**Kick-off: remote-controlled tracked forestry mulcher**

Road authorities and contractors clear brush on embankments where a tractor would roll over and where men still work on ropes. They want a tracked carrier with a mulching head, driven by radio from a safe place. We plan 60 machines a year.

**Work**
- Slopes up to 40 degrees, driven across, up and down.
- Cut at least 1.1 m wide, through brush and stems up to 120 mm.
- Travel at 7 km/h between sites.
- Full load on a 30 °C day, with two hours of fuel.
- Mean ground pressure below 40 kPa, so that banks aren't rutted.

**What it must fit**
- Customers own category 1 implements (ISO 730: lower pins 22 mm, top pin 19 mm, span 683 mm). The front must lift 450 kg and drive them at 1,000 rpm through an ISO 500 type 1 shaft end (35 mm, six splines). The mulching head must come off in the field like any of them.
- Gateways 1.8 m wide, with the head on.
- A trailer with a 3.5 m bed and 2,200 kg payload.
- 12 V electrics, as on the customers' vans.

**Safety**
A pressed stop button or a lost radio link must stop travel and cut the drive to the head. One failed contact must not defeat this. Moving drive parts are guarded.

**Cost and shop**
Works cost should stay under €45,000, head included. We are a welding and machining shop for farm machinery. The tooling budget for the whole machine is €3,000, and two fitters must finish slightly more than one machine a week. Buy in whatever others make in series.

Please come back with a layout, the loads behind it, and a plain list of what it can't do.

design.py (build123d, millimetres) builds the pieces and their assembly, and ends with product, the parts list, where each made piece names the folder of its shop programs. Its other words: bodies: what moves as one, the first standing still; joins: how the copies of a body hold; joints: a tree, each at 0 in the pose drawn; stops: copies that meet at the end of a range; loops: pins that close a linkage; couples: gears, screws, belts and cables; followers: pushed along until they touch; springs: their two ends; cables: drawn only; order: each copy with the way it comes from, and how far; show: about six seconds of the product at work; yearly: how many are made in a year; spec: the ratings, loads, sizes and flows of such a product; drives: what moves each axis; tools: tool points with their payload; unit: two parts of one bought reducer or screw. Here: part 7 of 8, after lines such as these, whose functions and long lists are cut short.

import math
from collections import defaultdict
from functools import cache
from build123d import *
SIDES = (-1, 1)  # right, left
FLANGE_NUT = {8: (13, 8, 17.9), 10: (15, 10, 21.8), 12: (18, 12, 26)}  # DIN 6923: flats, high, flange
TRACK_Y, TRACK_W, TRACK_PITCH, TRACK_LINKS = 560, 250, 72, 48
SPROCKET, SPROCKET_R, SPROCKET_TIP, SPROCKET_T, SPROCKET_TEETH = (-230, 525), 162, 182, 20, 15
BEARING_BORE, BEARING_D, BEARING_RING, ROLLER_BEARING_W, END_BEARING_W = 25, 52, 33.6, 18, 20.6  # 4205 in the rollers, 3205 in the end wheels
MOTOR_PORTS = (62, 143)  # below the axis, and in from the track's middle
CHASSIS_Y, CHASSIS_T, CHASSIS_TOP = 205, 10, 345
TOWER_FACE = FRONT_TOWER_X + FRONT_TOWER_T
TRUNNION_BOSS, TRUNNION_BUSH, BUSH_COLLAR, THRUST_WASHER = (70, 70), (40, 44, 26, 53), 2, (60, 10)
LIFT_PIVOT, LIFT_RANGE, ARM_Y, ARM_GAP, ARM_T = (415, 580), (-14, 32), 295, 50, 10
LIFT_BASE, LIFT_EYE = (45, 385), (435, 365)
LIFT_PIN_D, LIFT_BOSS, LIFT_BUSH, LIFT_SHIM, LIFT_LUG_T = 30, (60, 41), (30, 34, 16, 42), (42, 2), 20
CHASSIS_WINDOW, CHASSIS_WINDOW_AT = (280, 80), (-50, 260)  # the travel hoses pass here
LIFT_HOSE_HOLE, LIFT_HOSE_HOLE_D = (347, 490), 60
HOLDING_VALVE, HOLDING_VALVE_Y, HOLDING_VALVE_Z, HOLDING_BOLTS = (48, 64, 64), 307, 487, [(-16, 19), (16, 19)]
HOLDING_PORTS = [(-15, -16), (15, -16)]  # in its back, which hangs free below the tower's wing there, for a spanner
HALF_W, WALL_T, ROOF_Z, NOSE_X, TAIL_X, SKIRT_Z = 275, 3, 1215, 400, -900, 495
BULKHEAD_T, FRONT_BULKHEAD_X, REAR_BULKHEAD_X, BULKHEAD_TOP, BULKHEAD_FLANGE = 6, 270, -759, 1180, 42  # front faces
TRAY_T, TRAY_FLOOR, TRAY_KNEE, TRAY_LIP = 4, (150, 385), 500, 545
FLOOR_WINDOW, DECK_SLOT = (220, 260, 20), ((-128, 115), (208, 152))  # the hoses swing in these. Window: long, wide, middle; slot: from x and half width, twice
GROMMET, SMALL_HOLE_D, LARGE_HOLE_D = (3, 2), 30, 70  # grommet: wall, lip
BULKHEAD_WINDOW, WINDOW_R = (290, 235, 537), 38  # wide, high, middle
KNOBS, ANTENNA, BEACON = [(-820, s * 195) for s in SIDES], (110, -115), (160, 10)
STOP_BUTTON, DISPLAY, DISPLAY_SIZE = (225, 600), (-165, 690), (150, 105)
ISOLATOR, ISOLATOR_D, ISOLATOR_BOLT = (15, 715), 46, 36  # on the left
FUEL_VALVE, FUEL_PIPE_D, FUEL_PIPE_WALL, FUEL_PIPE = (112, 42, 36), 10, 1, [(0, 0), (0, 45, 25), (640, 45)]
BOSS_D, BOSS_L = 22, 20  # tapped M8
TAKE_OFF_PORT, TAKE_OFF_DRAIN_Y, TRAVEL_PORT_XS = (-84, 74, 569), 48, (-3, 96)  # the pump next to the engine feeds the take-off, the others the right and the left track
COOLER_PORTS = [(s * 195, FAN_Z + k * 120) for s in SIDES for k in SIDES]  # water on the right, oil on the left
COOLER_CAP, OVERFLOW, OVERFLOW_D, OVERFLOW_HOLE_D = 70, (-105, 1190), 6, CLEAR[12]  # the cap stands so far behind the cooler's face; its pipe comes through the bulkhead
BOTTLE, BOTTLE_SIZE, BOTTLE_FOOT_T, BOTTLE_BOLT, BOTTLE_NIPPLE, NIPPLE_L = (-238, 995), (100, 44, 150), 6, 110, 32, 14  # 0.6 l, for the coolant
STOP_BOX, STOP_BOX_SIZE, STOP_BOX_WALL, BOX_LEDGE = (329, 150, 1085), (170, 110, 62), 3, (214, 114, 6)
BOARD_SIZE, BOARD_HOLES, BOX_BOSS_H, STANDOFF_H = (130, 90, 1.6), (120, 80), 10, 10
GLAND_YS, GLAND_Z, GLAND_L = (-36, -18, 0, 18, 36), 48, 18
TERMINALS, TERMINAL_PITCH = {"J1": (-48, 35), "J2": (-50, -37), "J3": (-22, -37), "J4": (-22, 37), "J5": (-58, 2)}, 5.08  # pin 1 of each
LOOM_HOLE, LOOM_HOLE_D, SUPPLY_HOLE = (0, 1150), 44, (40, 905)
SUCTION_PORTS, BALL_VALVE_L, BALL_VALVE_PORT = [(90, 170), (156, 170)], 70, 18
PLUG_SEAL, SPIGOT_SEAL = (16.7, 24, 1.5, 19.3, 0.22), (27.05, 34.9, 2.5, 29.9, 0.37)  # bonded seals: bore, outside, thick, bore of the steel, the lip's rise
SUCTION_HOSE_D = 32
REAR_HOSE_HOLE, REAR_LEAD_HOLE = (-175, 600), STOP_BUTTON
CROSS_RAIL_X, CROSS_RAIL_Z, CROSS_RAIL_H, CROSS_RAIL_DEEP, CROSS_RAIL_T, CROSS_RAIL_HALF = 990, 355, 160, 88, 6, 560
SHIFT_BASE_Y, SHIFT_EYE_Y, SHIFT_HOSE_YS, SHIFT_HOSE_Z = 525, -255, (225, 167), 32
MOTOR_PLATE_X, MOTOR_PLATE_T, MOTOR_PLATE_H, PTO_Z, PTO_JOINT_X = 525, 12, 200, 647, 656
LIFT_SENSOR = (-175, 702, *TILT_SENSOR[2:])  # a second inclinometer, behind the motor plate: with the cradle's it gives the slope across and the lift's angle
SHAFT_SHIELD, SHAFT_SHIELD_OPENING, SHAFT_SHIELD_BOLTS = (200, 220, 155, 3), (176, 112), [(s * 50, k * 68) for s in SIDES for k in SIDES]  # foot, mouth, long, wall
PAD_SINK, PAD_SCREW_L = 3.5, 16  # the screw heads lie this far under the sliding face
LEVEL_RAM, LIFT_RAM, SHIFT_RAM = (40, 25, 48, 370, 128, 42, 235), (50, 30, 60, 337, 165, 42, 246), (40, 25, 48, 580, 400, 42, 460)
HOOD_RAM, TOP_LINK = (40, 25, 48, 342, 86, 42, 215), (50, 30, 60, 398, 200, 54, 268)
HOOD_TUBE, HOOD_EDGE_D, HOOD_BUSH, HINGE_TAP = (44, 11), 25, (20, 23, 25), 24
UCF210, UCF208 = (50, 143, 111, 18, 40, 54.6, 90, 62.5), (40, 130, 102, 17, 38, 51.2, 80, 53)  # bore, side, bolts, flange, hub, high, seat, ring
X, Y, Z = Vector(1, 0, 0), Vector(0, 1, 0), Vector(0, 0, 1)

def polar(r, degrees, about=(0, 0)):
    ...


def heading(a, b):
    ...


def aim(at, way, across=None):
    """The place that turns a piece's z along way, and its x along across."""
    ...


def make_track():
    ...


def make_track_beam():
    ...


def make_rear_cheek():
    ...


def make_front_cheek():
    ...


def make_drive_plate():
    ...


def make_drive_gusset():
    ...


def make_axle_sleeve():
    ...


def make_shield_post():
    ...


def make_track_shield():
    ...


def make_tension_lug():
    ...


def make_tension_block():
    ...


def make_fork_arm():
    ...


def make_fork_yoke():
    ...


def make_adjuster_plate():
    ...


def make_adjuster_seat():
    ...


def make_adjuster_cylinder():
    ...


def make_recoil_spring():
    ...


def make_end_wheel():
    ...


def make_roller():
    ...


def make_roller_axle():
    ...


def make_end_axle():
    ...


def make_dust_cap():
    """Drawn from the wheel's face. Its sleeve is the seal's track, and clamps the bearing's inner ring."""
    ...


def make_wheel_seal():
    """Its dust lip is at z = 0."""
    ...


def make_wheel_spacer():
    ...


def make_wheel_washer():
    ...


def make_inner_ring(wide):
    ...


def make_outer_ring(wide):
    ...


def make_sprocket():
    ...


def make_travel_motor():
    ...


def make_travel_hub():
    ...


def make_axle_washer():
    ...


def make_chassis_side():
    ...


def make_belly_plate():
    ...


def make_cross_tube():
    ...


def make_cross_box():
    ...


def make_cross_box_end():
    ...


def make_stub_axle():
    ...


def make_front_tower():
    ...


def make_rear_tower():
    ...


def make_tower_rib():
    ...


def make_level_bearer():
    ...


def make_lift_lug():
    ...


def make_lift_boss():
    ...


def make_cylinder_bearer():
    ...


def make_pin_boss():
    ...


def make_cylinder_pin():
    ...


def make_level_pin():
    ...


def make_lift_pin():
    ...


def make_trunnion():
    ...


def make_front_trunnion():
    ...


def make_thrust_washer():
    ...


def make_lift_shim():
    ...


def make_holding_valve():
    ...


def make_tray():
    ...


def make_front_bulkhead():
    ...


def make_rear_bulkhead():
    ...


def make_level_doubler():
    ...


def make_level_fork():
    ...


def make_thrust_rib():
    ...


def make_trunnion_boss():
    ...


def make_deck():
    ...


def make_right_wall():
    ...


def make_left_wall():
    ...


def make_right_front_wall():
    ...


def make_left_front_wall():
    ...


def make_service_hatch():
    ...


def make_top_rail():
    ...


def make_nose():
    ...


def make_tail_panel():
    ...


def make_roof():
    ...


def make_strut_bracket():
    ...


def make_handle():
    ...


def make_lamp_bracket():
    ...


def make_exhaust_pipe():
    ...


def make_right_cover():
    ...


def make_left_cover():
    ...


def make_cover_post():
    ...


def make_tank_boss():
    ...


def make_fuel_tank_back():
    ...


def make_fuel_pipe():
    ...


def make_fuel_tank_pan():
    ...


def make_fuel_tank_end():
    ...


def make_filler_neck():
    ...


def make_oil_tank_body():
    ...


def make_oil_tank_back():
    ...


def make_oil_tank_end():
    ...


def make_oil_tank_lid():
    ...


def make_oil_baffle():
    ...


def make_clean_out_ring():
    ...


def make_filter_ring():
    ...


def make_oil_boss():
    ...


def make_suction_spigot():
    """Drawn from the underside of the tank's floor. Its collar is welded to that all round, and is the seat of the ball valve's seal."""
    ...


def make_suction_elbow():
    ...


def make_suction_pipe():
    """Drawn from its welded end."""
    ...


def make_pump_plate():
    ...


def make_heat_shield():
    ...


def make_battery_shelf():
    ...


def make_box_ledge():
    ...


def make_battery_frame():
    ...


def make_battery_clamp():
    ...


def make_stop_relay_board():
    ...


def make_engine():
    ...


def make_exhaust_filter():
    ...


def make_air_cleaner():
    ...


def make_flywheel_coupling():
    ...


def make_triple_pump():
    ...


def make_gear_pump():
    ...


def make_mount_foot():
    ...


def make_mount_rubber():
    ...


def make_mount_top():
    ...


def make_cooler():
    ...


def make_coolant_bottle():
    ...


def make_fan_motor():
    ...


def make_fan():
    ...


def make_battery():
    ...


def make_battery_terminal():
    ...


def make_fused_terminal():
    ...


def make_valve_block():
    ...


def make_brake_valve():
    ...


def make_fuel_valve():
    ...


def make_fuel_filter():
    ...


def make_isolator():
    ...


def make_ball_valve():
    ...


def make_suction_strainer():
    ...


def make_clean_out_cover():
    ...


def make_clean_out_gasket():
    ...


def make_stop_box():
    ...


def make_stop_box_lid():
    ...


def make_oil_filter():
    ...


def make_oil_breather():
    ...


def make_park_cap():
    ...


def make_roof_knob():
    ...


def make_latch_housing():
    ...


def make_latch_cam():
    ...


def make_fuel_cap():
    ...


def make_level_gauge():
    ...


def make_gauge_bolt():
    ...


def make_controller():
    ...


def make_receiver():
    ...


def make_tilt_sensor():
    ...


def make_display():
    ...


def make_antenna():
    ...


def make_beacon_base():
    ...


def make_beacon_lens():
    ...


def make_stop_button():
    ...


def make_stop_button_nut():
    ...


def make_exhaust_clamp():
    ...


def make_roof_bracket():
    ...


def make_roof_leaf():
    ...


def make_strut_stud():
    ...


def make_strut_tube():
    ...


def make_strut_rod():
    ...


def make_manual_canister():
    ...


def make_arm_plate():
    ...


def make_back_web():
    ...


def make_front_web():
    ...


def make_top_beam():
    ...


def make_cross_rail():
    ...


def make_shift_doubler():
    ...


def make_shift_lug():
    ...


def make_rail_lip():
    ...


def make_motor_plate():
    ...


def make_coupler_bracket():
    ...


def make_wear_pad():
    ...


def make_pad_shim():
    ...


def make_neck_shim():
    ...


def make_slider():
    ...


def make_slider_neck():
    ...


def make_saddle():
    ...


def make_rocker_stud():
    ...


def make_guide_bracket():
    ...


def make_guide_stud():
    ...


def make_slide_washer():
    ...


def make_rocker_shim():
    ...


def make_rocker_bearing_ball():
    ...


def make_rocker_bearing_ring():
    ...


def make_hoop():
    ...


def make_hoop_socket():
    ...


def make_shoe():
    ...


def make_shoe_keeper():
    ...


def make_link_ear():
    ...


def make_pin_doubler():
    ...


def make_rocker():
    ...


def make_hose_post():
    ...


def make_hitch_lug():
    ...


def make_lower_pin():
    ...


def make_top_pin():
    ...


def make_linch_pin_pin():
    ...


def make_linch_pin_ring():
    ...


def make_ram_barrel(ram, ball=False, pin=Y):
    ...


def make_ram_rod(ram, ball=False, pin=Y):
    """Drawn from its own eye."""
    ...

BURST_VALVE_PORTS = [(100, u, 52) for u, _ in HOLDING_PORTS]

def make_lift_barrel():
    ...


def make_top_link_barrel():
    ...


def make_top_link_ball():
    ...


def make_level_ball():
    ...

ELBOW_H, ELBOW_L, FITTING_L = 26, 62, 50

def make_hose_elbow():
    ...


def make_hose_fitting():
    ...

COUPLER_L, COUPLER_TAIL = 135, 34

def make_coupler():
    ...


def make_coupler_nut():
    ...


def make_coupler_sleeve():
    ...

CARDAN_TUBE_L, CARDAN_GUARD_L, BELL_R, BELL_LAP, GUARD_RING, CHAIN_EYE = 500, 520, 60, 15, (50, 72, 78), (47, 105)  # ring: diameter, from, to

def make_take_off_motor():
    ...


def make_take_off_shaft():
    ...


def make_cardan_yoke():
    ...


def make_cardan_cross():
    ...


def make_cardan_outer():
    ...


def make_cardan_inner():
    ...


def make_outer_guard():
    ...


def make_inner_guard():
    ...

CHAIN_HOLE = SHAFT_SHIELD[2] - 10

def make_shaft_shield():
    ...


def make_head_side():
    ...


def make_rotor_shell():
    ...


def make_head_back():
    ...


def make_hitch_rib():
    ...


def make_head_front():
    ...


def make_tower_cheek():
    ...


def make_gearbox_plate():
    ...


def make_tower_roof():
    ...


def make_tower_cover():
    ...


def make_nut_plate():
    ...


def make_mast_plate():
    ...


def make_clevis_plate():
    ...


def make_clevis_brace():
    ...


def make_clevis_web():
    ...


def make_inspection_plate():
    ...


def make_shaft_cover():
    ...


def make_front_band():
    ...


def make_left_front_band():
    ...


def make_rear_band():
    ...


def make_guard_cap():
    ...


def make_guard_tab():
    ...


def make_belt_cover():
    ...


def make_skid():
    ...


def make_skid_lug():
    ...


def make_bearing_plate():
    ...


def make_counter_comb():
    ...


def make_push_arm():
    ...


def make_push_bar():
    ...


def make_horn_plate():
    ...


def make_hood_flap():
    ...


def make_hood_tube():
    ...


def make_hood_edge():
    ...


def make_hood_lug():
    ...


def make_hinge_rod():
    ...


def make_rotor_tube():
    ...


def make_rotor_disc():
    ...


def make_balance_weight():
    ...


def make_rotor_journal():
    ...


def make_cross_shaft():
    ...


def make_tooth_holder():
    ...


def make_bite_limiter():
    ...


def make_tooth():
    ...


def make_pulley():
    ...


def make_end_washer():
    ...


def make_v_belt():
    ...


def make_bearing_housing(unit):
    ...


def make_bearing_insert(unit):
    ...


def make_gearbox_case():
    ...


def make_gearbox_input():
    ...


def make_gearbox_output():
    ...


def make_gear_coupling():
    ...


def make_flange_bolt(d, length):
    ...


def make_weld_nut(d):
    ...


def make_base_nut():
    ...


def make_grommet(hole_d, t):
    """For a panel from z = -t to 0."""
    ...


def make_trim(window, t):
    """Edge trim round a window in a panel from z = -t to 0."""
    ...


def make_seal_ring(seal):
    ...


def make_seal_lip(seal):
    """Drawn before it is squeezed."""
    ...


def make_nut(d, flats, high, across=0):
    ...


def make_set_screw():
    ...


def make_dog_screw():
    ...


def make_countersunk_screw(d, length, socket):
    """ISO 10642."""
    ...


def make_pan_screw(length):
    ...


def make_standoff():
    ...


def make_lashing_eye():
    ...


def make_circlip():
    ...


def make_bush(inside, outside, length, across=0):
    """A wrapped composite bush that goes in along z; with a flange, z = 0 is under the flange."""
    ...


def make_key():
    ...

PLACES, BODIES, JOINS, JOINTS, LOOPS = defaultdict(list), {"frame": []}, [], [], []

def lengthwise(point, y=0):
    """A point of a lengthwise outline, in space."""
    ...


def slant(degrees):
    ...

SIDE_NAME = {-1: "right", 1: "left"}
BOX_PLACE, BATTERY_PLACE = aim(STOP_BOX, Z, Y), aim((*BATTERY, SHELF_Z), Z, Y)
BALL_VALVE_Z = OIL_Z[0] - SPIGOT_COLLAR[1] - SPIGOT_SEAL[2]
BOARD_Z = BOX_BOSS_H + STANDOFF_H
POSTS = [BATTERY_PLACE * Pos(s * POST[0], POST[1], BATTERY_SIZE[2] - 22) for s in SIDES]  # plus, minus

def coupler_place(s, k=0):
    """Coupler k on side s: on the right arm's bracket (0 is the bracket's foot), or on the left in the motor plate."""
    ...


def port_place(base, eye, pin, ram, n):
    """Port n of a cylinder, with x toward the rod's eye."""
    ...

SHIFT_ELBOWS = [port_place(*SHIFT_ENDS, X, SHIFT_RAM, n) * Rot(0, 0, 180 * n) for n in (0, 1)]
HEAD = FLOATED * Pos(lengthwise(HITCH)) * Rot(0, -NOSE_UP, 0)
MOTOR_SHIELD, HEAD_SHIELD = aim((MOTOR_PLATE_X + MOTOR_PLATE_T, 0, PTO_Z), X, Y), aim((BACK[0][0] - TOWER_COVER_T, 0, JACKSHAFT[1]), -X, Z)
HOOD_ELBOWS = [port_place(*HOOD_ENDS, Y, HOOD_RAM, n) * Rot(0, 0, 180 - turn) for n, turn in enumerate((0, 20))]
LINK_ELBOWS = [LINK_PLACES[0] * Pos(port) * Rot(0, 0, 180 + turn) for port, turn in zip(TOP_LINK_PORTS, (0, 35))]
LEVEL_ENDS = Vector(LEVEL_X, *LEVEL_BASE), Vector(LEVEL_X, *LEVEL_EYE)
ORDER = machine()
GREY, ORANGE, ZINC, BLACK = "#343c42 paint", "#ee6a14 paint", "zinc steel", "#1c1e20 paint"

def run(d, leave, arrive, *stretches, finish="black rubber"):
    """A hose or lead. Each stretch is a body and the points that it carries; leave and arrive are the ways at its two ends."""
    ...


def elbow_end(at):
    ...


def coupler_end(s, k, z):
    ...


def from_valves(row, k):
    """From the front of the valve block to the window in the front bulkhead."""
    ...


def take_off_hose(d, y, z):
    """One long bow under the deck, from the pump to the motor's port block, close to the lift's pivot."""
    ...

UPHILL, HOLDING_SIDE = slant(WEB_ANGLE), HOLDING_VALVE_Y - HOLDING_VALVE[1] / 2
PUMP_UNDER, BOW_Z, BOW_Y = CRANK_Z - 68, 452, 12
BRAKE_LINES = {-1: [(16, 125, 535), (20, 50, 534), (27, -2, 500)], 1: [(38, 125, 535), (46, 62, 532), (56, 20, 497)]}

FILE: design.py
for s, pump_x in zip(SIDES, TRAVEL_PORT_XS):  # travel drives: two main hoses, the drain and the brake line hang side by side in a free bow, which opens and closes as the cradle swings
    r, motor = (TRACK_Y - MOTOR_PORTS[1] - BOW_Y) / 2, Vector(SPROCKET[0], s * (TRACK_Y - MOTOR_PORTS[1]), SPROCKET[1] - MOTOR_PORTS[0])
    for d, lane in ((20, -14), (20, 14), (10, 35 * s), (10, -35 * s)):
        bow = [(pump_x + lane + (motor.X - pump_x) * share, *polar(r, s * turn - 90, (s * (BOW_Y + r), BOW_Z))) for turn, share in ((-88, 0.02), (-58, 0.13), (-29, 0.3), (0, 0.5), (30, 0.73), (60, 0.92))]
        leave, start = (-Y, BRAKE_LINES[s]) if lane == -35 * s else (-Z, [(pump_x + lane, s * BOW_Y, PUMP_UNDER)])
        run(d, leave, Z, ("cradle", *start, *bow[:2]), ("frame", *bow[2:], motor + X * lane))
    take_off_hose(24, s * TAKE_OFF_PORT[1], TAKE_OFF_PORT[2])
take_off_hose(12, TAKE_OFF_DRAIN_Y, PUMP_UNDER)  # the motor's drain
for k in SIDES:
    n, z = k > 0, LIFT_HOSE_HOLE[1] + 10
    run(12, X, -Y, from_valves(0, k), ("frame", (338 + 10 * k, -125 + 6 * k, 530), (341 + 9 * k, -205, z - 2), (332 + 9 * k, -HOLDING_SIDE, z - 3)))
    run(12, Y, Y, ("frame", (332 + 9 * k, -HOLDING_SIDE, z - 21), *((342 + 9 * k, y, z + rise) for y, rise in ((-200, -22), (-72, -55), (72, -55), (200, -22))), (332 + 9 * k, HOLDING_SIDE, z - 21)))
    for s in SIDES:  # straight back under the tower's wings, well inside the tracks
        (u, v), base = HOLDING_PORTS[n], lengthwise(LIFT_BASE, s * ARM_Y)
        port = aim(base, slant(heading(LIFT_BASE, LIFT_EYE) + 90), slant(heading(LIFT_BASE, LIFT_EYE))) * Pos(BURST_VALVE_PORTS[n])
        run(12, -X, -Plane(port).x_dir, ("frame", (TOWER_FACE - FITTING_L, s * HOLDING_VALVE_Y + u, HOLDING_VALVE_Z + v)), (f"{SIDE_NAME[s]} lift barrel", port.position))
    y = SHIFT_HOSE_YS[n]
    run(12, X, -Plane(SHIFT_ELBOWS[n]).x_dir, from_valves(1, k), ("frame", (350, -25 - 14 * k, 525 + 8 * k)),
        ("lift", (480, 60 - 14 * k, 510), (620, 205 - 10 * k, 520), (820, y, 410), (993, y, CROSS_RAIL_Z + SHIFT_HOSE_Z + 5)), ("shift barrel", *([] if n else [(1027, 280, 415)]), elbow_end(SHIFT_ELBOWS[n])))
    for s, row, middle in ((-1, 2, [(345, -120 + 8 * k, 610), (385, -195, 668 + 9 * k)]), (1, 3, [(300, -20, 590 + 8 * k), (312, 100, 596 + 8 * k), (385, 190, 660 + 12 * k)])):
        tail_end, way = coupler_end(s, k, -COUPLER_TAIL), Plane(coupler_place(s, k)).z_dir
        run(12, X, way, from_valves(row, k), ("frame", *middle), ("lift", tail_end - way * (55 if s > 0 else 110) - Y * s * 12, tail_end))
    port = port_place(*LEVEL_ENDS, -X, LEVEL_RAM, n)
    z = 556 + 7 * k
    run(12, -X, -Plane(port).z_dir, ("cradle", (-52, -200, z - 10), (-125, -222, z - 17), (-200, -255, z - 4), (-430, -256, z), (-600, -256, z), (-680, -254, z + 3), (-724, -215, 585 + 7 * k), (-762, -178, 600 + 7 * k), (-798, -120, 590 + 7 * k)),
        ("level barrel", port.position + Plane(port).z_dir * 70 + Z * (25 - 20 * k), port.position))

# The free loops to the top link and to the hood
run(12, Plane(LINK_ELBOWS[0]).x_dir, -X, ("link barrel", elbow_end(LINK_ELBOWS[0]), (885, -5, 1098), (832, -8, 1160), (868, 15, 1210), (916, 48, 1160)),
    ("carriage", (890, 95, 1070)), ("lift", (790, 190, 1050), (685, 215, 1005), (650, 218, 920), (668, 216, 820), (752, 218, 752), (738, 228, 684), coupler_end(1, -1, COUPLER_L)))
run(12, Plane(LINK_ELBOWS[1]).x_dir, -X, ("link barrel", elbow_end(LINK_ELBOWS[1]), (935, -50, 1098), (878, -18, 1170), (920, 35, 1210), (962, 72, 1145)),
    ("carriage", (925, 125, 1065)), ("lift", (800, 222, 1052), (688, 238, 1008), (650, 240, 920), (662, 240, 828), (728, 240, 780), (722, 234, 724), coupler_end(1, 1, COUPLER_L)))
HOOD_PORTS = [HEAD * at for at in HOOD_ELBOWS]
run(12, UPHILL, -Plane(HOOD_PORTS[0]).x_dir, ("lift", coupler_end(-1, 1, COUPLER_L), (700, -305, 972), (775, -365, 955), (860, -350, 830), (1000, -320, 765)), ("carriage", (1150, -265, 810), (1255, -190, 880)),
    ("head", (1345, -50, 865), (1385, 115, 850), (1480, 150, 850), (1560, 135, 885), (1625, 110, 938)), ("hood barrel", elbow_end(HOOD_PORTS[0])))
run(12, UPHILL, -Plane(HOOD_PORTS[1]).x_dir, ("lift", coupler_end(-1, -1, COUPLER_L), (712, -352, 935), (795, -378, 855), (890, -380, 665), (1030, -365, 572)), ("carriage", (1180, -330, 612), (1262, -235, 742)),
    ("head", (1325, -90, 830), (1375, 130, 832), (1480, 178, 845), (1570, 165, 890), (1690, 140, 962), (1758, 115, 900)), ("hood barrel", (1778, 95, 815), elbow_end(HOOD_PORTS[1])))

# The chains that hold the cardan shaft's guards still
for piece, shield, hole, body in (("Outer guard", MOTOR_SHIELD, Y, "lift"), ("Inner guard", HEAD * HEAD_SHIELD, X, "head")):
    eye, rim = (PLACES[piece][0] * Pos(0, -CHAIN_EYE[0], -CHAIN_EYE[1])).position, (shield * Pos(hole * (SHAFT_SHIELD[1] / 2 - 2) + Z * CHAIN_HOLE)).position
    ahead = Plane(shield).z_dir
    run(4, -Y, -Z, (piece.lower(), eye), (body, eye - Y * 45 + Z * 5, eye - Y * 45 + Z * 60 - ahead * 20, rim + Z * 22 + ahead * 12, rim), finish=ZINC)

run(5, X, -Y, from_valves(0, 2), ("frame", (364, -106, 540), (349, -205, 512), (331, -HOLDING_SIDE, 513)))  # the float valves' leads
run(5, Y, Y, ("frame", (331, -HOLDING_SIDE, 463), (347, -200, 467), (352, -72, 432), (352, 72, 432), (347, 200, 467), (331, HOLDING_SIDE, 463)))
run(5, X, X, from_valves(1, -2), ("frame", (352, -108, 590)), ("lift", (445, -160, 690), (MOTOR_PLATE_X - 22, *LIFT_SENSOR[:2])))  # the lift frame's inclinometer

# Suction, return and cooling
SUCTION_Z = BALL_VALVE_Z - BALL_VALVE_L
for port, *rest in zip(SUCTION_PORTS, ((93, 138, 630), (170, 134, 632)), ((100, 58, 600), (205, 38, 600))):
    run(SUCTION_HOSE_D, -Z, -Y, ("cradle", (*port, SUCTION_Z), *rest))
run(14, -Y, -X, ("cradle", (215, -38, 618), (216, -132, 622), (168, -180, 628)))
run(16, Z, X + Y, ("cradle", (-28, -180, 643), (-55, -200, 740), (-82, -198, 815), (-84, -200, 880), (-72, -216, 1060), (-48, -211, 1146), (2, -178, 1171)))
run(16, Z, -X, ("cradle", (-144, -12, 697), (-166, 20, 800), (-190, 130, 815), (-270, 235, 822), (-400, 250, 845), (-620, 250, 865), (-700, 215, 868), (-765, *COOLER_PORTS[2])))
run(16, X, X - Y, ("cradle", (-765, *COOLER_PORTS[3]), (-690, 225, 1110), (-600, 248, 1115), (-320, 248, 1135), (-150, 246, 1165), (-55, 222, 1171), (2, 178, 1171)))
run(26, X, Y, ("cradle", (-765, *COOLER_PORTS[1]), (-692, -200, 1078), (-660, -160, 1012), (-655, -85, 1000)))
run(26, X, Y, ("cradle", (-765, *COOLER_PORTS[0]), (-700, -180, 865), (-672, -118, 865)))
run(OVERFLOW_D + 4, X, -Z, ("cradle", (REAR_BULKHEAD_X + NIPPLE_L, *OVERFLOW), (-712, -122, 1189), (-704, -178, 1186), (-717, -239, 1158), (REAR_BULKHEAD_X + BOTTLE_NIPPLE, BOTTLE[0], BOTTLE[1] + BOTTLE_SIZE[2] / 2 + NIPPLE_L)))

# Fuel: it crosses in front of the battery, and reaches the engine on the side away from the exhaust
FUEL_Y = HALF_W - BOSS_L - FUEL_VALVE[2]
for d, x, z in ((10, -62, 910), (8, -73, 926)):  # feed and return
    run(d, Y, Y, ("cradle", (x, -FUEL_Y, 917), *((-55, y, z) for y in (-165, -120, 120, 165)), (x, FUEL_Y, 917)))
run(5, Z, -Z, ("cradle", (-63, -240, 926), *((-55, y, 948) for y in (-205, -120, 120, 205)), (-63, 240, 926)))  # the right valve's lead
run(10, Z, -X, ("cradle", (-128, 238, 926), (-130, 222, 988), (-170, 208, 1015)))
run(10, -X, -Z, ("cradle", (-240, 208, 1015), (-295, 208, 968), (-400, 198, 890), (-450, 185, 830)))
run(8, Z, X, ("cradle", (-500, 200, 830), (-445, 222, 885), (-300, 248, 903), (-166, 249, 905)))
run(4, Z, -X, ("cradle", (-150, 228, 926), (-152, 216, 946), (-172, 208, 955)))  # the lift pump's lead

# Heavy leads
PLUS, MINUS = POSTS[0].position + Z * 44, POSTS[1].position + Z * 24
STARTER, (LIVE_STUD, EARTH_STUD) = (-370, -185, 742), (Vector(ISOLATOR[0] + x, HALF_W - 56, ISOLATOR[1]) for x in (-13, 13))


def from_plus(offset, x, y):
    """From the fused terminal down through the shelf's right hole."""
    start = PLUS + offset
    return start, (start.X - 3, -122, 1098 + offset[1] / 2), (x, y + 8, 1040), (x, y, 880), (x, y, 836)


run(11, Z, -X, ("cradle", *from_plus((0, 0, 0), -102, -178), (-150, -200, 788), (-270, -198, 748), STARTER), finish="red plastic")
run(7, X, -Z, ("cradle", (-485, -170, 825), (-435, -182, 808), (-415, -185, 767)), finish="red plastic")
run(11, Y + Z, Y, ("cradle", MINUS, (-86, 124, 1066), (-98, 176, 1020), (-100, 190, 880), (-98, 192, 832), (-58, 190, 778), (-14, 184, 728), LIVE_STUD))
run(11, -Y, -X, ("cradle", EARTH_STUD, (26, 180, 695), (-15, 150, 635), (-100, 138, 580), (-169, 154, 561)))
run(8, Z, (-1, 1, 1), ("cradle", *from_plus((-14, 18, 0), -116, -184), (-170, -225, 790), (-300, -252, 740), (-620, -248, 735), (-705, -212, 750), (-730, -150, 810), (-730, -75, 905), (-745, -40, 955)), finish="red plastic")

run(8, -Y, (-1, -1, 1), ("cradle", EARTH_STUD, (30, 192, 740), (-10, 218, 766), (-160, 242, 778), (-330, 236, 790), (-560, 240, 782), (-660, 212, 772), (-728, 140, 840), (-728, 70, 920), (-745, 40, 955)))

# Signal leads and looms
SOCKET_X = FRONT_BULKHEAD_X + 58


def from_board(name, gland, pin=0, aside=0):
    """From a socket of the stop board out through a gland of its box."""
    (u, v), y, wall = TERMINALS[name], GLAND_YS[gland] + aside, -STOP_BOX_SIZE[0] / 2
    u += pin * TERMINAL_PITCH
    way = [(u, v, BOARD_Z + BOARD_SIZE[2]), (u - 8, (v + y) / 2, GLAND_Z - 2), (wall + 12, y, GLAND_Z), (wall, y, GLAND_Z), (wall - GLAND_L - 4, y, GLAND_Z)]
    return [(BOX_PLACE * Pos(p)).position for p in way]


def loom(k, side):
    """From the controller's socket through the front bulkhead and back over the oil tank. On the left it keeps to tank and wall, out of the air filter's way."""
    u, v = polar(12, 60 * k, LOOM_HOLE) if k < 6 else LOOM_HOLE
    rear = [(-34 + u, 88 + u, v - 2), (-52 + u, 160, v - 8), (-82 + u, 228 + u, v - 20)] if side > 0 else [(-35, u - 88, v - 6), (-75 - u, -150, v - 14)]
    return (SOCKET_X, -140 + 11 * k, 1072), (360, -118 + 11 * k, 1105), (335, u - 28, v - 5), (285, u, v), (255, u, v), (150, side * 45 + u, v + 6), (20, side * 62 + u, v), *rear


for pin, colour in enumerate(("red plastic", "black rubber")):
    y = SUPPLY_HOLE[0] - 4 + 8 * pin
    rest = [(165, 52, 770), (105, 70, 768), (54, 140, 755), (34, 190, 730), EARTH_STUD] if pin else [(100, -55, 770), (-10, -112, 770), (-72, -160, 788), *from_plus((-14, 36, 0), -88, -176)[::-1]]
    run(4, Z, Y if pin else -Z, ("cradle", *from_board("J1", 4, pin, 2.4 - 4.8 * pin), (296 + 6 * pin, 22, 1095), (300 + 6 * pin, 25, 960), (292, y, 915), (268, y, 904), (254, y, 882), (253, y, 800), (225, y, 772), *rest), finish=colour)
run(8, Z, -X, ("cradle", *from_board("J4", 3, 3), (316, 12, 1105), (355, -20, 1066), (358, -48, 1060), (SOCKET_X, -58, 1064)))
run(6, Z, -X, ("cradle", *from_board("J5", 2, 1), (332, 24, 1116), (346, 2, 1092), (354, -40, 1080), (SOCKET_X, -58, 1080)))
run(5, Z, -X, ("cradle", *from_board("J3", 1, 2), (348, 22, 1110), (346, 35, 1045), (335, 100, 1005), (310, 115, 1000)))
run(5, X, -X, ("cradle", (310, 95, 980), (352, 60, 990), (368, -40, 1040), (352, -72, 1058), (SOCKET_X, -76, 1060)))
run(5, X, -X, ("cradle", (292, -105, 925), (332, -108, 955), (352, -130, 1030), (SOCKET_X, -148, 1062)))
# The roof's two leads cross along its hinge
run(4, Z, Z, ("cradle", (298, 90, 1020), (335, 62, 1050), (380, 28, 1080), (386, 10, 1150), (386, -25, 1186)), ("roof", (378, -130, 1196), (320, -155, 1196), (250, -150, 1194), (138, -122, 1172), (*ANTENNA, ROOF_Z - 20)))
run(5, X, Z, ("cradle", (SOCKET_X, -152, 1082), (368, -168, 1112), (378, -168, 1160), (376, -135, 1178)), ("roof", (368, -25, 1194), (320, 8, 1196), (245, 10, 1196), (182, 10, 1176), (*BEACON, ROOF_Z - 20)))
run(9, X, -Z, ("cradle", *loom(3, -1), (-100, -200, 1060), (-101, -205, 880), (-100, -205, 825), (-50, -225, 770), (40, -195, 715), (60, -180, 643)))  # valve block, float valves and the lift frame's inclinometer
run(9, X, Y, ("cradle", *loom(4, -1), (-113, -200, 1060), (-113, -205, 880), (-110, -205, 818), (-60, -180, 780), (70, -135, 735), (103, -62, 711)))  # pump
run(5, Y, -Y, ("cradle", (-2, 62, 711), (2, 150, 672), (14, 238, 610), (20, 248, 565), (20, 220, 550)))  # from the pump's loom to the brake valve
run(9, X, -X, ("cradle", *loom(0, 1), (-165, 246, 1095), (-262, 234, 1035), (-312, 226, 920), (-362, 188, 815), (-430, 178, 790)))  # engine
run(6, X, -Z, ("cradle", *loom(5, 1), (-98, 240, 1050), (-85, 237, 926)))  # fuel valves
run(5, X, -X, ("cradle", *loom(1, 1), (-175, 256, 1112), (-300, 256, 1030), (-460, 252, 962), (-640, 228, 930), (-712, 140, 925), (-726, 66, 972), (-745, 35, 990)))  # the fan's driver
run(6, X, -X, ("cradle", *loom(2, -1), (-200, -215, 1130), (-330, -250, 1080), (-640, -250, 900), (-705, -235, 690), (-725, -200, 630), (-762, -182, 618), (-815, -175, 660), (TAIL_X + 14, *DISPLAY)))
run(7, Z, -X, ("cradle", *from_board("J2", 0, 1), (360, 18, 1140), (325, 2, 1150), *loom(6, 1)[3:], (-170, 258, 1080), (-300, 262, 990), (-460, 265, 925), (-560, 266, 820), (-650, 252, 700), (-710, 229, 612), (-762, *REAR_LEAD_HOLE), (TAIL_X + 47, *STOP_BUTTON)))


def copies(piece, shape):
    return [place * shape for place in PLACES[piece]]


if __name__ == "__main__":
    assembly = Compound(children=[
        *copies("Belly plate", make_belly_plate()),  # Belly plate
        *copies("Chassis side", make_chassis_side()),  # Chassis side
        *copies("Cross tube", make_cross_tube()),  # Cross tube
        *copies("Cross box", make_cross_box()),  # Cross box
        *copies("Cross box end", make_cross_box_end()),  # Cross box end
        *copies("Front tower", make_front_tower()),  # Front tower
        *copies("Rear tower", make_rear_tower()),  # Rear tower
        *copies("Pin boss", make_pin_boss()),  # Pin boss
        *copies("Level bearer", make_level_bearer()),  # Level bearer
        *copies("Tower rib", make_tower_rib()),  # Tower rib
        *copies("Cylinder bearer", make_cylinder_bearer()),  # Cylinder bearer
        *copies("Stub axle", make_stub_axle()),  # Stub axle
        *copies("Lift lug", make_lift_lug()),  # Lift lug
        *copies("Lift boss", make_lift_boss()),  # Lift boss
        *copies("Lift bush", make_bush(*LIFT_BUSH)),  # Lift bush
        *copies("Lift shim", make_lift_shim()),  # Lift shim
        *copies("Chassis grommet", make_grommet(LIFT_HOSE_HOLE_D, CHASSIS_T)),  # Chassis grommet
        *copies("Chassis trim", make_trim(CHASSIS_WINDOW, CHASSIS_T)),  # Chassis trim
        *copies("Holding valve", make_holding_valve()),  # Holding valve
        *copies("Flange bolt M8x50", make_flange_bolt(8, 50)),  # Flange bolt M8x50
        *copies("Level cylinder barrel", make_ram_barrel(LEVEL_RAM, ball=True)),  # Level cylinder barrel
        *copies("Level cylinder rod", make_ram_rod(LEVEL_RAM, ball=True)),  # Level cylinder rod
        *copies("Level cylinder ball", make_level_ball()),  # Level cylinder ball
        *copies("Level pin", make_level_pin()),  # Level pin
        *copies("Circlip", make_circlip()),  # Circlip
        *copies("Tray", make_tray()),  # Tray
        *copies("Weld nut M6", make_base_nut()),  # Weld nut M6
        *copies("Deck", make_deck()),  # Deck
        *copies("Weld nut M8", make_weld_nut(8)),  # Weld nut M8
        *copies("Front bulkhead", make_front_bulkhead()),  # Front bulkhead
        *copies("Rear bulkhead", make_rear_bulkhead()),  # Rear bulkhead
        *copies("Trunnion boss", make_trunnion_boss()),  # Trunnion boss
        *copies("Thrust rib", make_thrust_rib()),  # Thrust rib
        *copies("Level doubler", make_level_doubler()),  # Level doubler
        *copies("Level fork", make_level_fork()),  # Level fork
        *copies("Box ledge", make_box_ledge()),  # Box ledge
        *copies("Trunnion bush", make_bush(*TRUNNION_BUSH)),  # Trunnion bush
        *copies("Tray grommet", make_grommet(LARGE_HOLE_D, TRAY_T)),  # Tray grommet
        *copies("Window trim", make_trim(BULKHEAD_WINDOW, BULKHEAD_T)),  # Window trim
        *copies("Floor trim", make_trim(FLOOR_WINDOW, TRAY_T)),  # Floor trim
        *copies("Loom grommet", make_grommet(LOOM_HOLE_D, BULKHEAD_T)),  # Loom grommet
        *copies("Small grommet", make_grommet(SMALL_HOLE_D, BULKHEAD_T)),  # Small grommet
        *copies("Rear grommet", make_grommet(LARGE_HOLE_D, BULKHEAD_T)),  # Rear grommet
        *copies("Front trunnion", make_front_trunnion()),  # Front trunnion
        *copies("Flange bolt M10x25", make_flange_bolt(10, 25)),  # Flange bolt M10x25
        *copies("Trunnion", make_trunnion()),  # Trunnion
        *copies("Thrust washer", make_thrust_washer()),  # Thrust washer
        *copies("Flange bolt M16x40", make_flange_bolt(16, 40)),  # Flange bolt M16x40
        *copies("Cooler", make_cooler()),  # Cooler
        *copies("Coolant bottle", make_coolant_bottle()),  # Coolant bottle
        *copies("Flange bolt M6x12", make_flange_bolt(6, 12)),  # Flange bolt M6x12
        *copies("Fan motor", make_fan_motor()),  # Fan motor
        *copies("Fan", make_fan()),  # Fan
        *copies("Mount foot", make_mount_foot()),  # Mount foot
        *copies("Mount rubber", make_mount_rubber()),  # Mount rubber
        *copies("Mount top", make_mount_top()),  # Mount top
        *copies("Flange bolt M8x16", make_flange_bolt(8, 16)),  # Flange bolt M8x16
        *copies("Engine", make_engine()),  # Engine
        *copies("Flywheel coupling", make_flywheel_coupling()),  # Flywheel coupling
        *copies("Flange bolt M8x20", make_flange_bolt(8, 20)),  # Flange bolt M8x20
        *copies("Pump plate", make_pump_plate()),  # Pump plate
        *copies("Flange bolt M10x30", make_flange_bolt(10, 30)),  # Flange bolt M10x30
        *copies("Triple pump", make_triple_pump()),  # Triple pump
        *copies("Flange bolt M12x30", make_flange_bolt(12, 30)),  # Flange bolt M12x30
        *copies("Exhaust filter", make_exhaust_filter()),  # Exhaust filter
        *copies("Heat shield", make_heat_shield()),  # Heat shield
        *copies("Flange bolt M8x12", make_flange_bolt(8, 12)),  # Flange bolt M8x12
        *copies("Flange bolt M12x25", make_flange_bolt(12, 25)),  # Flange bolt M12x25
        *copies("Air cleaner", make_air_cleaner()),  # Air cleaner
        *copies("Gear pump", make_gear_pump()),  # Gear pump
        *copies("Valve block", make_valve_block()),  # Valve block
        *copies("Flange bolt M6x16", make_flange_bolt(6, 16)),  # Flange bolt M6x16
        *copies("Brake valve", make_brake_valve()),  # Brake valve
        *copies("Oil tank body", make_oil_tank_body()),  # Oil tank body
        *copies("Tank boss", make_tank_boss()),  # Tank boss
        *copies("Oil tank back", make_oil_tank_back()),  # Oil tank back
        *copies("Oil tank end", make_oil_tank_end()),  # Oil tank end
        *copies("Oil baffle", make_oil_baffle()),  # Oil baffle
        *copies("Suction spigot", make_suction_spigot()),  # Suction spigot
        *copies("Suction elbow", make_suction_elbow()),  # Suction elbow
        *copies("Suction pipe", make_suction_pipe()),  # Suction pipe
        *copies("Oil boss", make_oil_boss()),  # Oil boss
        *copies("Spigot seal ring", make_seal_ring(SPIGOT_SEAL)),  # Spigot seal ring
        *copies("Spigot seal lip", make_seal_lip(SPIGOT_SEAL)),  # Spigot seal lip
        *copies("Plug seal ring", make_seal_ring(PLUG_SEAL)),  # Plug seal ring
        *copies("Plug seal lip", make_seal_lip(PLUG_SEAL)),  # Plug seal lip
        *copies("Oil tank lid", make_oil_tank_lid()),  # Oil tank lid
        *copies("Filter ring", make_filter_ring()),  # Filter ring
        *copies("Clean-out ring", make_clean_out_ring()),  # Clean-out ring
        *copies("Suction strainer", make_suction_strainer()),  # Suction strainer
        *copies("Ball valve", make_ball_valve()),  # Ball valve
        *copies("Oil drain plug", make_flange_bolt(16, 12)),  # Oil drain plug
        *copies("Clean-out gasket", make_clean_out_gasket()),  # Clean-out gasket
        *copies("Clean-out cover", make_clean_out_cover()),  # Clean-out cover
        *copies("Oil filter", make_oil_filter()),  # Oil filter
        *copies("Oil breather", make_oil_breather()),  # Oil breather
        *copies("Level gauge", make_level_gauge()),  # Level gauge
        *copies("Gauge bolt", make_gauge_bolt()),  # Gauge bolt
        *copies("Controller", make_controller()),  # Controller
        *copies("Receiver", make_receiver()),  # Receiver
        *copies("Tilt sensor", make_tilt_sensor()),  # Tilt sensor
        *copies("Stop box", make_stop_box()),  # Stop box
        *copies("Standoff", make_standoff()),  # Standoff
        *copies("Stop relay board", make_stop_relay_board()),  # Stop relay board
        *copies("Board screw", make_pan_screw(6)),  # Board screw
        *copies("Stop box lid", make_stop_box_lid()),  # Stop box lid
        *copies("Lid screw", make_pan_screw(12)),  # Lid screw
        *copies("Right front wall", make_right_front_wall()),  # Right front wall
        *copies("Left front wall", make_left_front_wall()),  # Left front wall
        *copies("Right wall", make_right_wall()),  # Right wall
        *copies("Cover post", make_cover_post()),  # Cover post
        *copies("Battery shelf", make_battery_shelf()),  # Battery shelf
        *copies("Battery frame", make_battery_frame()),  # Battery frame
        *copies("Fuel filter", make_fuel_filter()),  # Fuel filter
        *copies("Left wall", make_left_wall()),  # Left wall
        *copies("Isolator", make_isolator()),  # Isolator
        *copies("Service hatch", make_service_hatch()),  # Service hatch
        *copies("Nose", make_nose()),  # Nose
        *copies("Lamp bracket", make_lamp_bracket()),  # Lamp bracket
        *copies("Manual canister", make_manual_canister()),  # Manual canister
        *copies("Tail panel", make_tail_panel()),  # Tail panel
        *copies("Handle", make_handle()),  # Handle
        *copies("Stop button", make_stop_button()),  # Stop button
        *copies("Stop button nut", make_stop_button_nut()),  # Stop button nut
        *copies("Display", make_display()),  # Display
        *copies("Top rail", make_top_rail()),  # Top rail
        *copies("Flange bolt M8x25", make_flange_bolt(8, 25)),  # Flange bolt M8x25
        *copies("Flange nut M8", make_nut(8, *FLANGE_NUT[8])),  # Flange nut M8
        *copies("Fuel tank back", make_fuel_tank_back()),  # Fuel tank back
        *copies("Fuel pipe", make_fuel_pipe()),  # Fuel pipe
        *copies("Fuel tank pan", make_fuel_tank_pan()),  # Fuel tank pan
        *copies("Fuel tank end", make_fuel_tank_end()),  # Fuel tank end
        *copies("Filler neck", make_filler_neck()),  # Filler neck
        *copies("Fuel drain plug", make_flange_bolt(8, 12)),  # Fuel drain plug
        *copies("Fuel valve", make_fuel_valve()),  # Fuel valve
        *copies("Fuel valve bolt", make_gauge_bolt()),  # Fuel valve bolt
        *copies("Right cover", make_right_cover()),  # Right cover
        *copies("Fuel cap", make_fuel_cap()),  # Fuel cap
        *copies("Left cover", make_left_cover()),  # Left cover
        *copies("Exhaust clamp", make_exhaust_clamp()),  # Exhaust clamp
        *copies("Exhaust pipe", make_exhaust_pipe()),  # Exhaust pipe
        *copies("Battery", make_battery()),  # Battery
        *copies("Battery clamp", make_battery_clamp()),  # Battery clamp
        *copies("Fused terminal", make_fused_terminal()),  # Fused terminal
        *copies("Battery terminal", make_battery_terminal()),  # Battery terminal
        *copies("Roof", make_roof()),  # Roof
        *copies("Antenna", make_antenna()),  # Antenna
        *copies("Beacon base", make_beacon_base()),  # Beacon base
        *copies("Beacon lens", make_beacon_lens()),  # Beacon lens
        *copies("Flange nut M12", make_nut(12, *FLANGE_NUT[12])),  # Flange nut M12
        *copies("Roof knob", make_roof_knob()),  # Roof knob
        *copies("Latch housing", make_latch_housing()),  # Latch housing
        *copies("Latch nut", make_stop_button_nut()),  # Latch nut
        *copies("Latch cam", make_latch_cam()),  # Latch cam
        *copies("Roof bracket", make_roof_bracket()),  # Roof bracket
        *copies("Roof leaf", make_roof_leaf()),  # Roof leaf
        *copies("Strut bracket", make_strut_bracket()),  # Strut bracket
        *copies("Strut stud", make_strut_stud()),  # Strut stud
        *copies("Strut tube", make_strut_tube()),  # Strut tube
        *copies("Strut rod", make_strut_rod()),  # Strut rod
        *copies("Lift cylinder barrel", make_lift_barrel()),  # Lift cylinder barrel
        *copies("Lift cylinder rod", make_ram_rod(LIFT_RAM)),  # Lift cylinder rod
        *copies("Cylinder pin", make_cylinder_pin()),  # Cylinder pin
        *copies("Cross rail", make_cross_rail()),  # Cross rail
        *copies("Shift lug", make_shift_lug()),  # Shift lug
        *copies("Shift doubler", make_shift_doubler()),  # Shift doubler
        *copies("Rail lip", make_rail_lip()),  # Rail lip
        *copies("Arm plate", make_arm_plate()),  # Arm plate
        *copies("Top beam", make_top_beam()),  # Top beam
        *copies("Motor plate", make_motor_plate()),  # Motor plate
        *copies("Back web", make_back_web()),  # Back web
        *copies("Front web", make_front_web()),  # Front web
        *copies("Coupler bracket", make_coupler_bracket()),  # Coupler bracket
        *copies("Coupler", make_coupler()),  # Coupler
        *copies("Coupler sleeve", make_coupler_sleeve()),  # Coupler sleeve
        *copies("Coupler nut", make_coupler_nut()),  # Coupler nut
        *copies("Take-off motor", make_take_off_motor()),  # Take-off motor
        *copies("Take-off shaft", make_take_off_shaft()),  # Take-off shaft
        *copies("Lift pin", make_lift_pin()),  # Lift pin
        *copies("Flange bolt M16x25", make_flange_bolt(16, 25)),  # Flange bolt M16x25
        *copies("Slider", make_slider()),  # Slider
        *copies("Slider neck", make_slider_neck()),  # Slider neck
        *copies("Wear pad", make_wear_pad()),  # Wear pad
        *copies("Pad shim", make_pad_shim()),  # Pad shim
        *copies("Neck shim", make_neck_shim()),  # Neck shim
        *copies("Pad screw", make_countersunk_screw(5, PAD_SCREW_L, 3)),  # Pad screw
        *copies("Shift cylinder barrel", make_ram_barrel(SHIFT_RAM, pin=Z)),  # Shift cylinder barrel
        *copies("Shift cylinder rod", make_ram_rod(SHIFT_RAM, pin=Z)),  # Shift cylinder rod
        *copies("Hose elbow", make_hose_elbow()),  # Hose elbow
        *copies("Hose fitting", make_hose_fitting()),  # Hose fitting
        *copies("Saddle", make_saddle()),  # Saddle
        *copies("Rocker stud", make_rocker_stud()),  # Rocker stud
        *copies("Guide bracket", make_guide_bracket()),  # Guide bracket
        *copies("Guide stud", make_guide_stud()),  # Guide stud
        *copies("Hoop", make_hoop()),  # Hoop
        *copies("Hoop socket", make_hoop_socket()),  # Hoop socket
        *copies("Link ear", make_link_ear()),  # Link ear
        *copies("Shoe", make_shoe()),  # Shoe
        *copies("Pin doubler", make_pin_doubler()),  # Pin doubler
        *copies("Shoe keeper", make_shoe_keeper()),  # Shoe keeper
        *copies("Keeper screw", make_countersunk_screw(10, 25, 6)),  # Keeper screw
        *copies("Rocker", make_rocker()),  # Rocker
        *copies("Rocker bearing ring", make_rocker_bearing_ring()),  # Rocker bearing ring
        *copies("Rocker bearing ball", make_rocker_bearing_ball()),  # Rocker bearing ball
        *copies("Rocker shim", make_rocker_shim()),  # Rocker shim
        *copies("Slide washer", make_slide_washer()),  # Slide washer
        *copies("Hitch lug", make_hitch_lug()),  # Hitch lug
        *copies("Hose post", make_hose_post()),  # Hose post
        *copies("Flange bolt M10x16", make_flange_bolt(10, 16)),  # Flange bolt M10x16
        *copies("Axle washer", make_axle_washer()),  # Axle washer
        *copies("Track beam", make_track_beam()),  # Track beam
        *copies("Adjuster plate", make_adjuster_plate()),  # Adjuster plate
        *copies("Rear cheek", make_rear_cheek()),  # Rear cheek
        *copies("Front cheek", make_front_cheek()),  # Front cheek
        *copies("Axle sleeve", make_axle_sleeve()),  # Axle sleeve
        *copies("Drive plate", make_drive_plate()),  # Drive plate
        *copies("Drive gusset", make_drive_gusset()),  # Drive gusset
        *copies("Shield post", make_shield_post()),  # Shield post
        *copies("Adjuster seat", make_adjuster_seat()),  # Adjuster seat
        *copies("Recoil spring", make_recoil_spring()),  # Recoil spring
        *copies("Adjuster cylinder", make_adjuster_cylinder()),  # Adjuster cylinder
        *copies("Fork yoke", make_fork_yoke()),  # Fork yoke
        *copies("Fork arm", make_fork_arm()),  # Fork arm
        *copies("Flange bolt M12x35", make_flange_bolt(12, 35)),  # Flange bolt M12x35
        *copies("End wheel", make_end_wheel()),  # End wheel
        *copies("End bearing inner ring", make_inner_ring(END_BEARING_W)),  # End bearing inner ring
        *copies("End bearing outer ring", make_outer_ring(END_BEARING_W)),  # End bearing outer ring
        *copies("End axle", make_end_axle()),  # End axle
        *copies("Wheel seal", make_wheel_seal()),  # Wheel seal
        *copies("Dust cap", make_dust_cap()),  # Dust cap
        *copies("Wheel spacer", make_wheel_spacer()),  # Wheel spacer
        *copies("Roller", make_roller()),  # Roller
        *copies("Roller bearing inner ring", make_inner_ring(ROLLER_BEARING_W)),  # Roller bearing inner ring
        *copies("Roller bearing outer ring", make_outer_ring(ROLLER_BEARING_W)),  # Roller bearing outer ring
        *copies("Roller axle", make_roller_axle()),  # Roller axle
        *copies("Wheel washer", make_wheel_washer()),  # Wheel washer
        *copies("Tension block", make_tension_block()),  # Tension block
        *copies("Lashing eye", make_lashing_eye()),  # Lashing eye
        *copies("Travel motor", make_travel_motor()),  # Travel motor
        *copies("Travel hub", make_travel_hub()),  # Travel hub
        *copies("Sprocket", make_sprocket()),  # Sprocket
        *copies("Flange bolt M12x40", make_flange_bolt(12, 40)),  # Flange bolt M12x40
        *copies("Track", make_track()),  # Track
        *copies("Track shield", make_track_shield()),  # Track shield
        *copies("Flange bolt M10x20", make_flange_bolt(10, 20)),  # Flange bolt M10x20
        *copies("Top link barrel", make_top_link_barrel()),  # Top link barrel
        *copies("Top link rod", make_ram_rod(TOP_LINK, ball=True)),  # Top link rod
        *copies("Top link ball", make_top_link_ball()),  # Top link ball
        *copies("Top pin", make_top_pin()),  # Top pin
        *copies("Linch pin", make_linch_pin_pin()),  # Linch pin
        *copies("Linch pin ring", make_linch_pin_ring()),  # Linch pin ring
        *copies("Shaft shield", make_shaft_shield()),  # Shaft shield
        *copies("Rotor shell", make_rotor_shell()),  # Rotor shell
        *copies("Head back", make_head_back()),  # Head back
        *copies("Hitch rib", make_hitch_rib()),  # Hitch rib
        *copies("Tower cheek", make_tower_cheek()),  # Tower cheek
        *copies("Guard tab", make_guard_tab()),  # Guard tab
        *copies("Gearbox plate", make_gearbox_plate()),  # Gearbox plate
        *copies("Head front", make_head_front()),  # Head front
        *copies("Tower roof", make_tower_roof()),  # Tower roof
        *copies("Weld nut M12", make_weld_nut(12)),  # Weld nut M12
        *copies("Mast plate", make_mast_plate()),  # Mast plate
        *copies("Clevis plate", make_clevis_plate()),  # Clevis plate
        *copies("Clevis web", make_clevis_web()),  # Clevis web
        *copies("Clevis brace", make_clevis_brace()),  # Clevis brace
        *copies("Head side", make_head_side()),  # Head side
        *copies("Rear band", make_rear_band()),  # Rear band
        *copies("Tension lug", make_tension_lug()),  # Tension lug
        *copies("Counter comb", make_counter_comb()),  # Counter comb
        *copies("Flange bolt M12x20", make_flange_bolt(12, 20)),  # Flange bolt M12x20
        *copies("Rotor tube", make_rotor_tube()),  # Rotor tube
        *copies("Rotor disc", make_rotor_disc()),  # Rotor disc
        *copies("Tooth holder", make_tooth_holder()),  # Tooth holder
        *copies("Bite limiter", make_bite_limiter()),  # Bite limiter
        *copies("Tooth", make_tooth()),  # Tooth
        *copies("Flange bolt M16x70", make_flange_bolt(16, 70)),  # Flange bolt M16x70
        *copies("Rotor journal", make_rotor_journal()),  # Rotor journal
        *copies("Set screw", make_set_screw()),  # Set screw
        *copies("Dog screw", make_dog_screw()),  # Dog screw
        *copies("Balance weight", make_balance_weight()),  # Balance weight
        *copies("Bearing plate", make_bearing_plate()),  # Bearing plate
        *copies("Gearbox case", make_gearbox_case()),  # Gearbox case
        *copies("Gearbox input", make_gearbox_input()),  # Gearbox input
        *copies("Gearbox output", make_gearbox_output()),  # Gearbox output
        *copies("Gear coupling", make_gear_coupling()),  # Gear coupling
        *copies("Flange bolt M10x110", make_flange_bolt(10, 110)),  # Flange bolt M10x110
        *copies("Cross shaft", make_cross_shaft()),  # Cross shaft
        *copies("Key", make_key()),  # Key
        *copies("Nut plate", make_nut_plate()),  # Nut plate
        *copies("Rotor bearing", make_bearing_housing(UCF210)),  # Rotor bearing
        *copies("Rotor bearing insert", make_bearing_insert(UCF210)),  # Rotor bearing insert
        *copies("Flange bolt M14x45", make_flange_bolt(14, 45)),  # Flange bolt M14x45
        *copies("Pulley", make_pulley()),  # Pulley
        *copies("End washer", make_end_washer()),  # End washer
        *copies("Shaft bearing", make_bearing_housing(UCF208)),  # Shaft bearing
        *copies("Shaft bearing insert", make_bearing_insert(UCF208)),  # Shaft bearing insert
        *copies("Flange nut M10", make_nut(10, *FLANGE_NUT[10])),  # Flange nut M10
        *copies("Flange bolt M10x70", make_flange_bolt(10, 70)),  # Flange bolt M10x70
        *copies("V-belt", make_v_belt()),  # V-belt
        *copies("Front band", make_front_band()),  # Front band
        *copies("Guard cap", make_guard_cap()),  # Guard cap
        *copies("Skid", make_skid()),  # Skid
        *copies("Skid lug", make_skid_lug()),  # Skid lug
        *copies("Belt cover", make_belt_cover()),  # Belt cover
        *copies("Shaft cover", make_shaft_cover()),  # Shaft cover
        *copies("Left front band", make_left_front_band()),  # Left front band
        *copies("Inspection plate", make_inspection_plate()),  # Inspection plate
        *copies("Park cap", make_park_cap()),  # Park cap
        *copies("Hood tube", make_hood_tube()),  # Hood tube
        *copies("Hood flap", make_hood_flap()),  # Hood flap
        *copies("Hood edge", make_hood_edge()),  # Hood edge
        *copies("Hood lug", make_hood_lug()),  # Hood lug
        *copies("Hood bush", make_bush(*HOOD_BUSH)),  # Hood bush
        *copies("Hinge rod", make_hinge_rod()),  # Hinge rod
        *copies("Hood cylinder barrel", make_ram_barrel(HOOD_RAM)),  # Hood cylinder barrel
        *copies("Hood cylinder rod", make_ram_rod(HOOD_RAM)),  # Hood cylinder rod
        *copies("Push bar", make_push_bar()),  # Push bar
        *copies("Horn plate", make_horn_plate()),  # Horn plate
        *copies("Push arm", make_push_arm()),  # Push arm
        *copies("Tower cover", make_tower_cover()),  # Tower cover
        *copies("Cardan yoke", make_cardan_yoke()),  # Cardan yoke
        *copies("Cardan cross", make_cardan_cross()),  # Cardan cross
        *copies("Cardan outer", make_cardan_outer()),  # Cardan outer
        *copies("Outer guard", make_outer_guard()),  # Outer guard
        *copies("Cardan inner", make_cardan_inner()),  # Cardan inner
        *copies("Inner guard", make_inner_guard()),  # Inner guard
        *copies("Flange bolt M12x55", make_flange_bolt(12, 55)),  # Flange bolt M12x55
        *copies("Lower pin", make_lower_pin()),  # Lower pin
    ])


def drive(name, by, rated, peak, speed, brake=True):
    return {"joint": name, "by": by, "rated": rated, "peak": peak, "speed": speed, "brake": brake}


def ram_copies(piece, n=1):
    return [f"{piece} barrel-{n}", f"{piece} rod-{n}"]


SHOW_AXES = ("take-off", "fan", "right track", "left track", "hood", "lift", "pitch", "shift", "level")

SHOW = [
    (180, 720, 90, 90, 55, 0, 0, 0, 0),
    (360, 1440, 240, 240, 55, 28, 15, 0, 0),
    (540, 2160, 390, 90, 30, 14, 8, -180, 15),
    (720, 2880, 540, 240, 0, -1, 2, 180, -15),
    (900, 3600, 720, 360, 0, 0, 0, 0, 0),
]
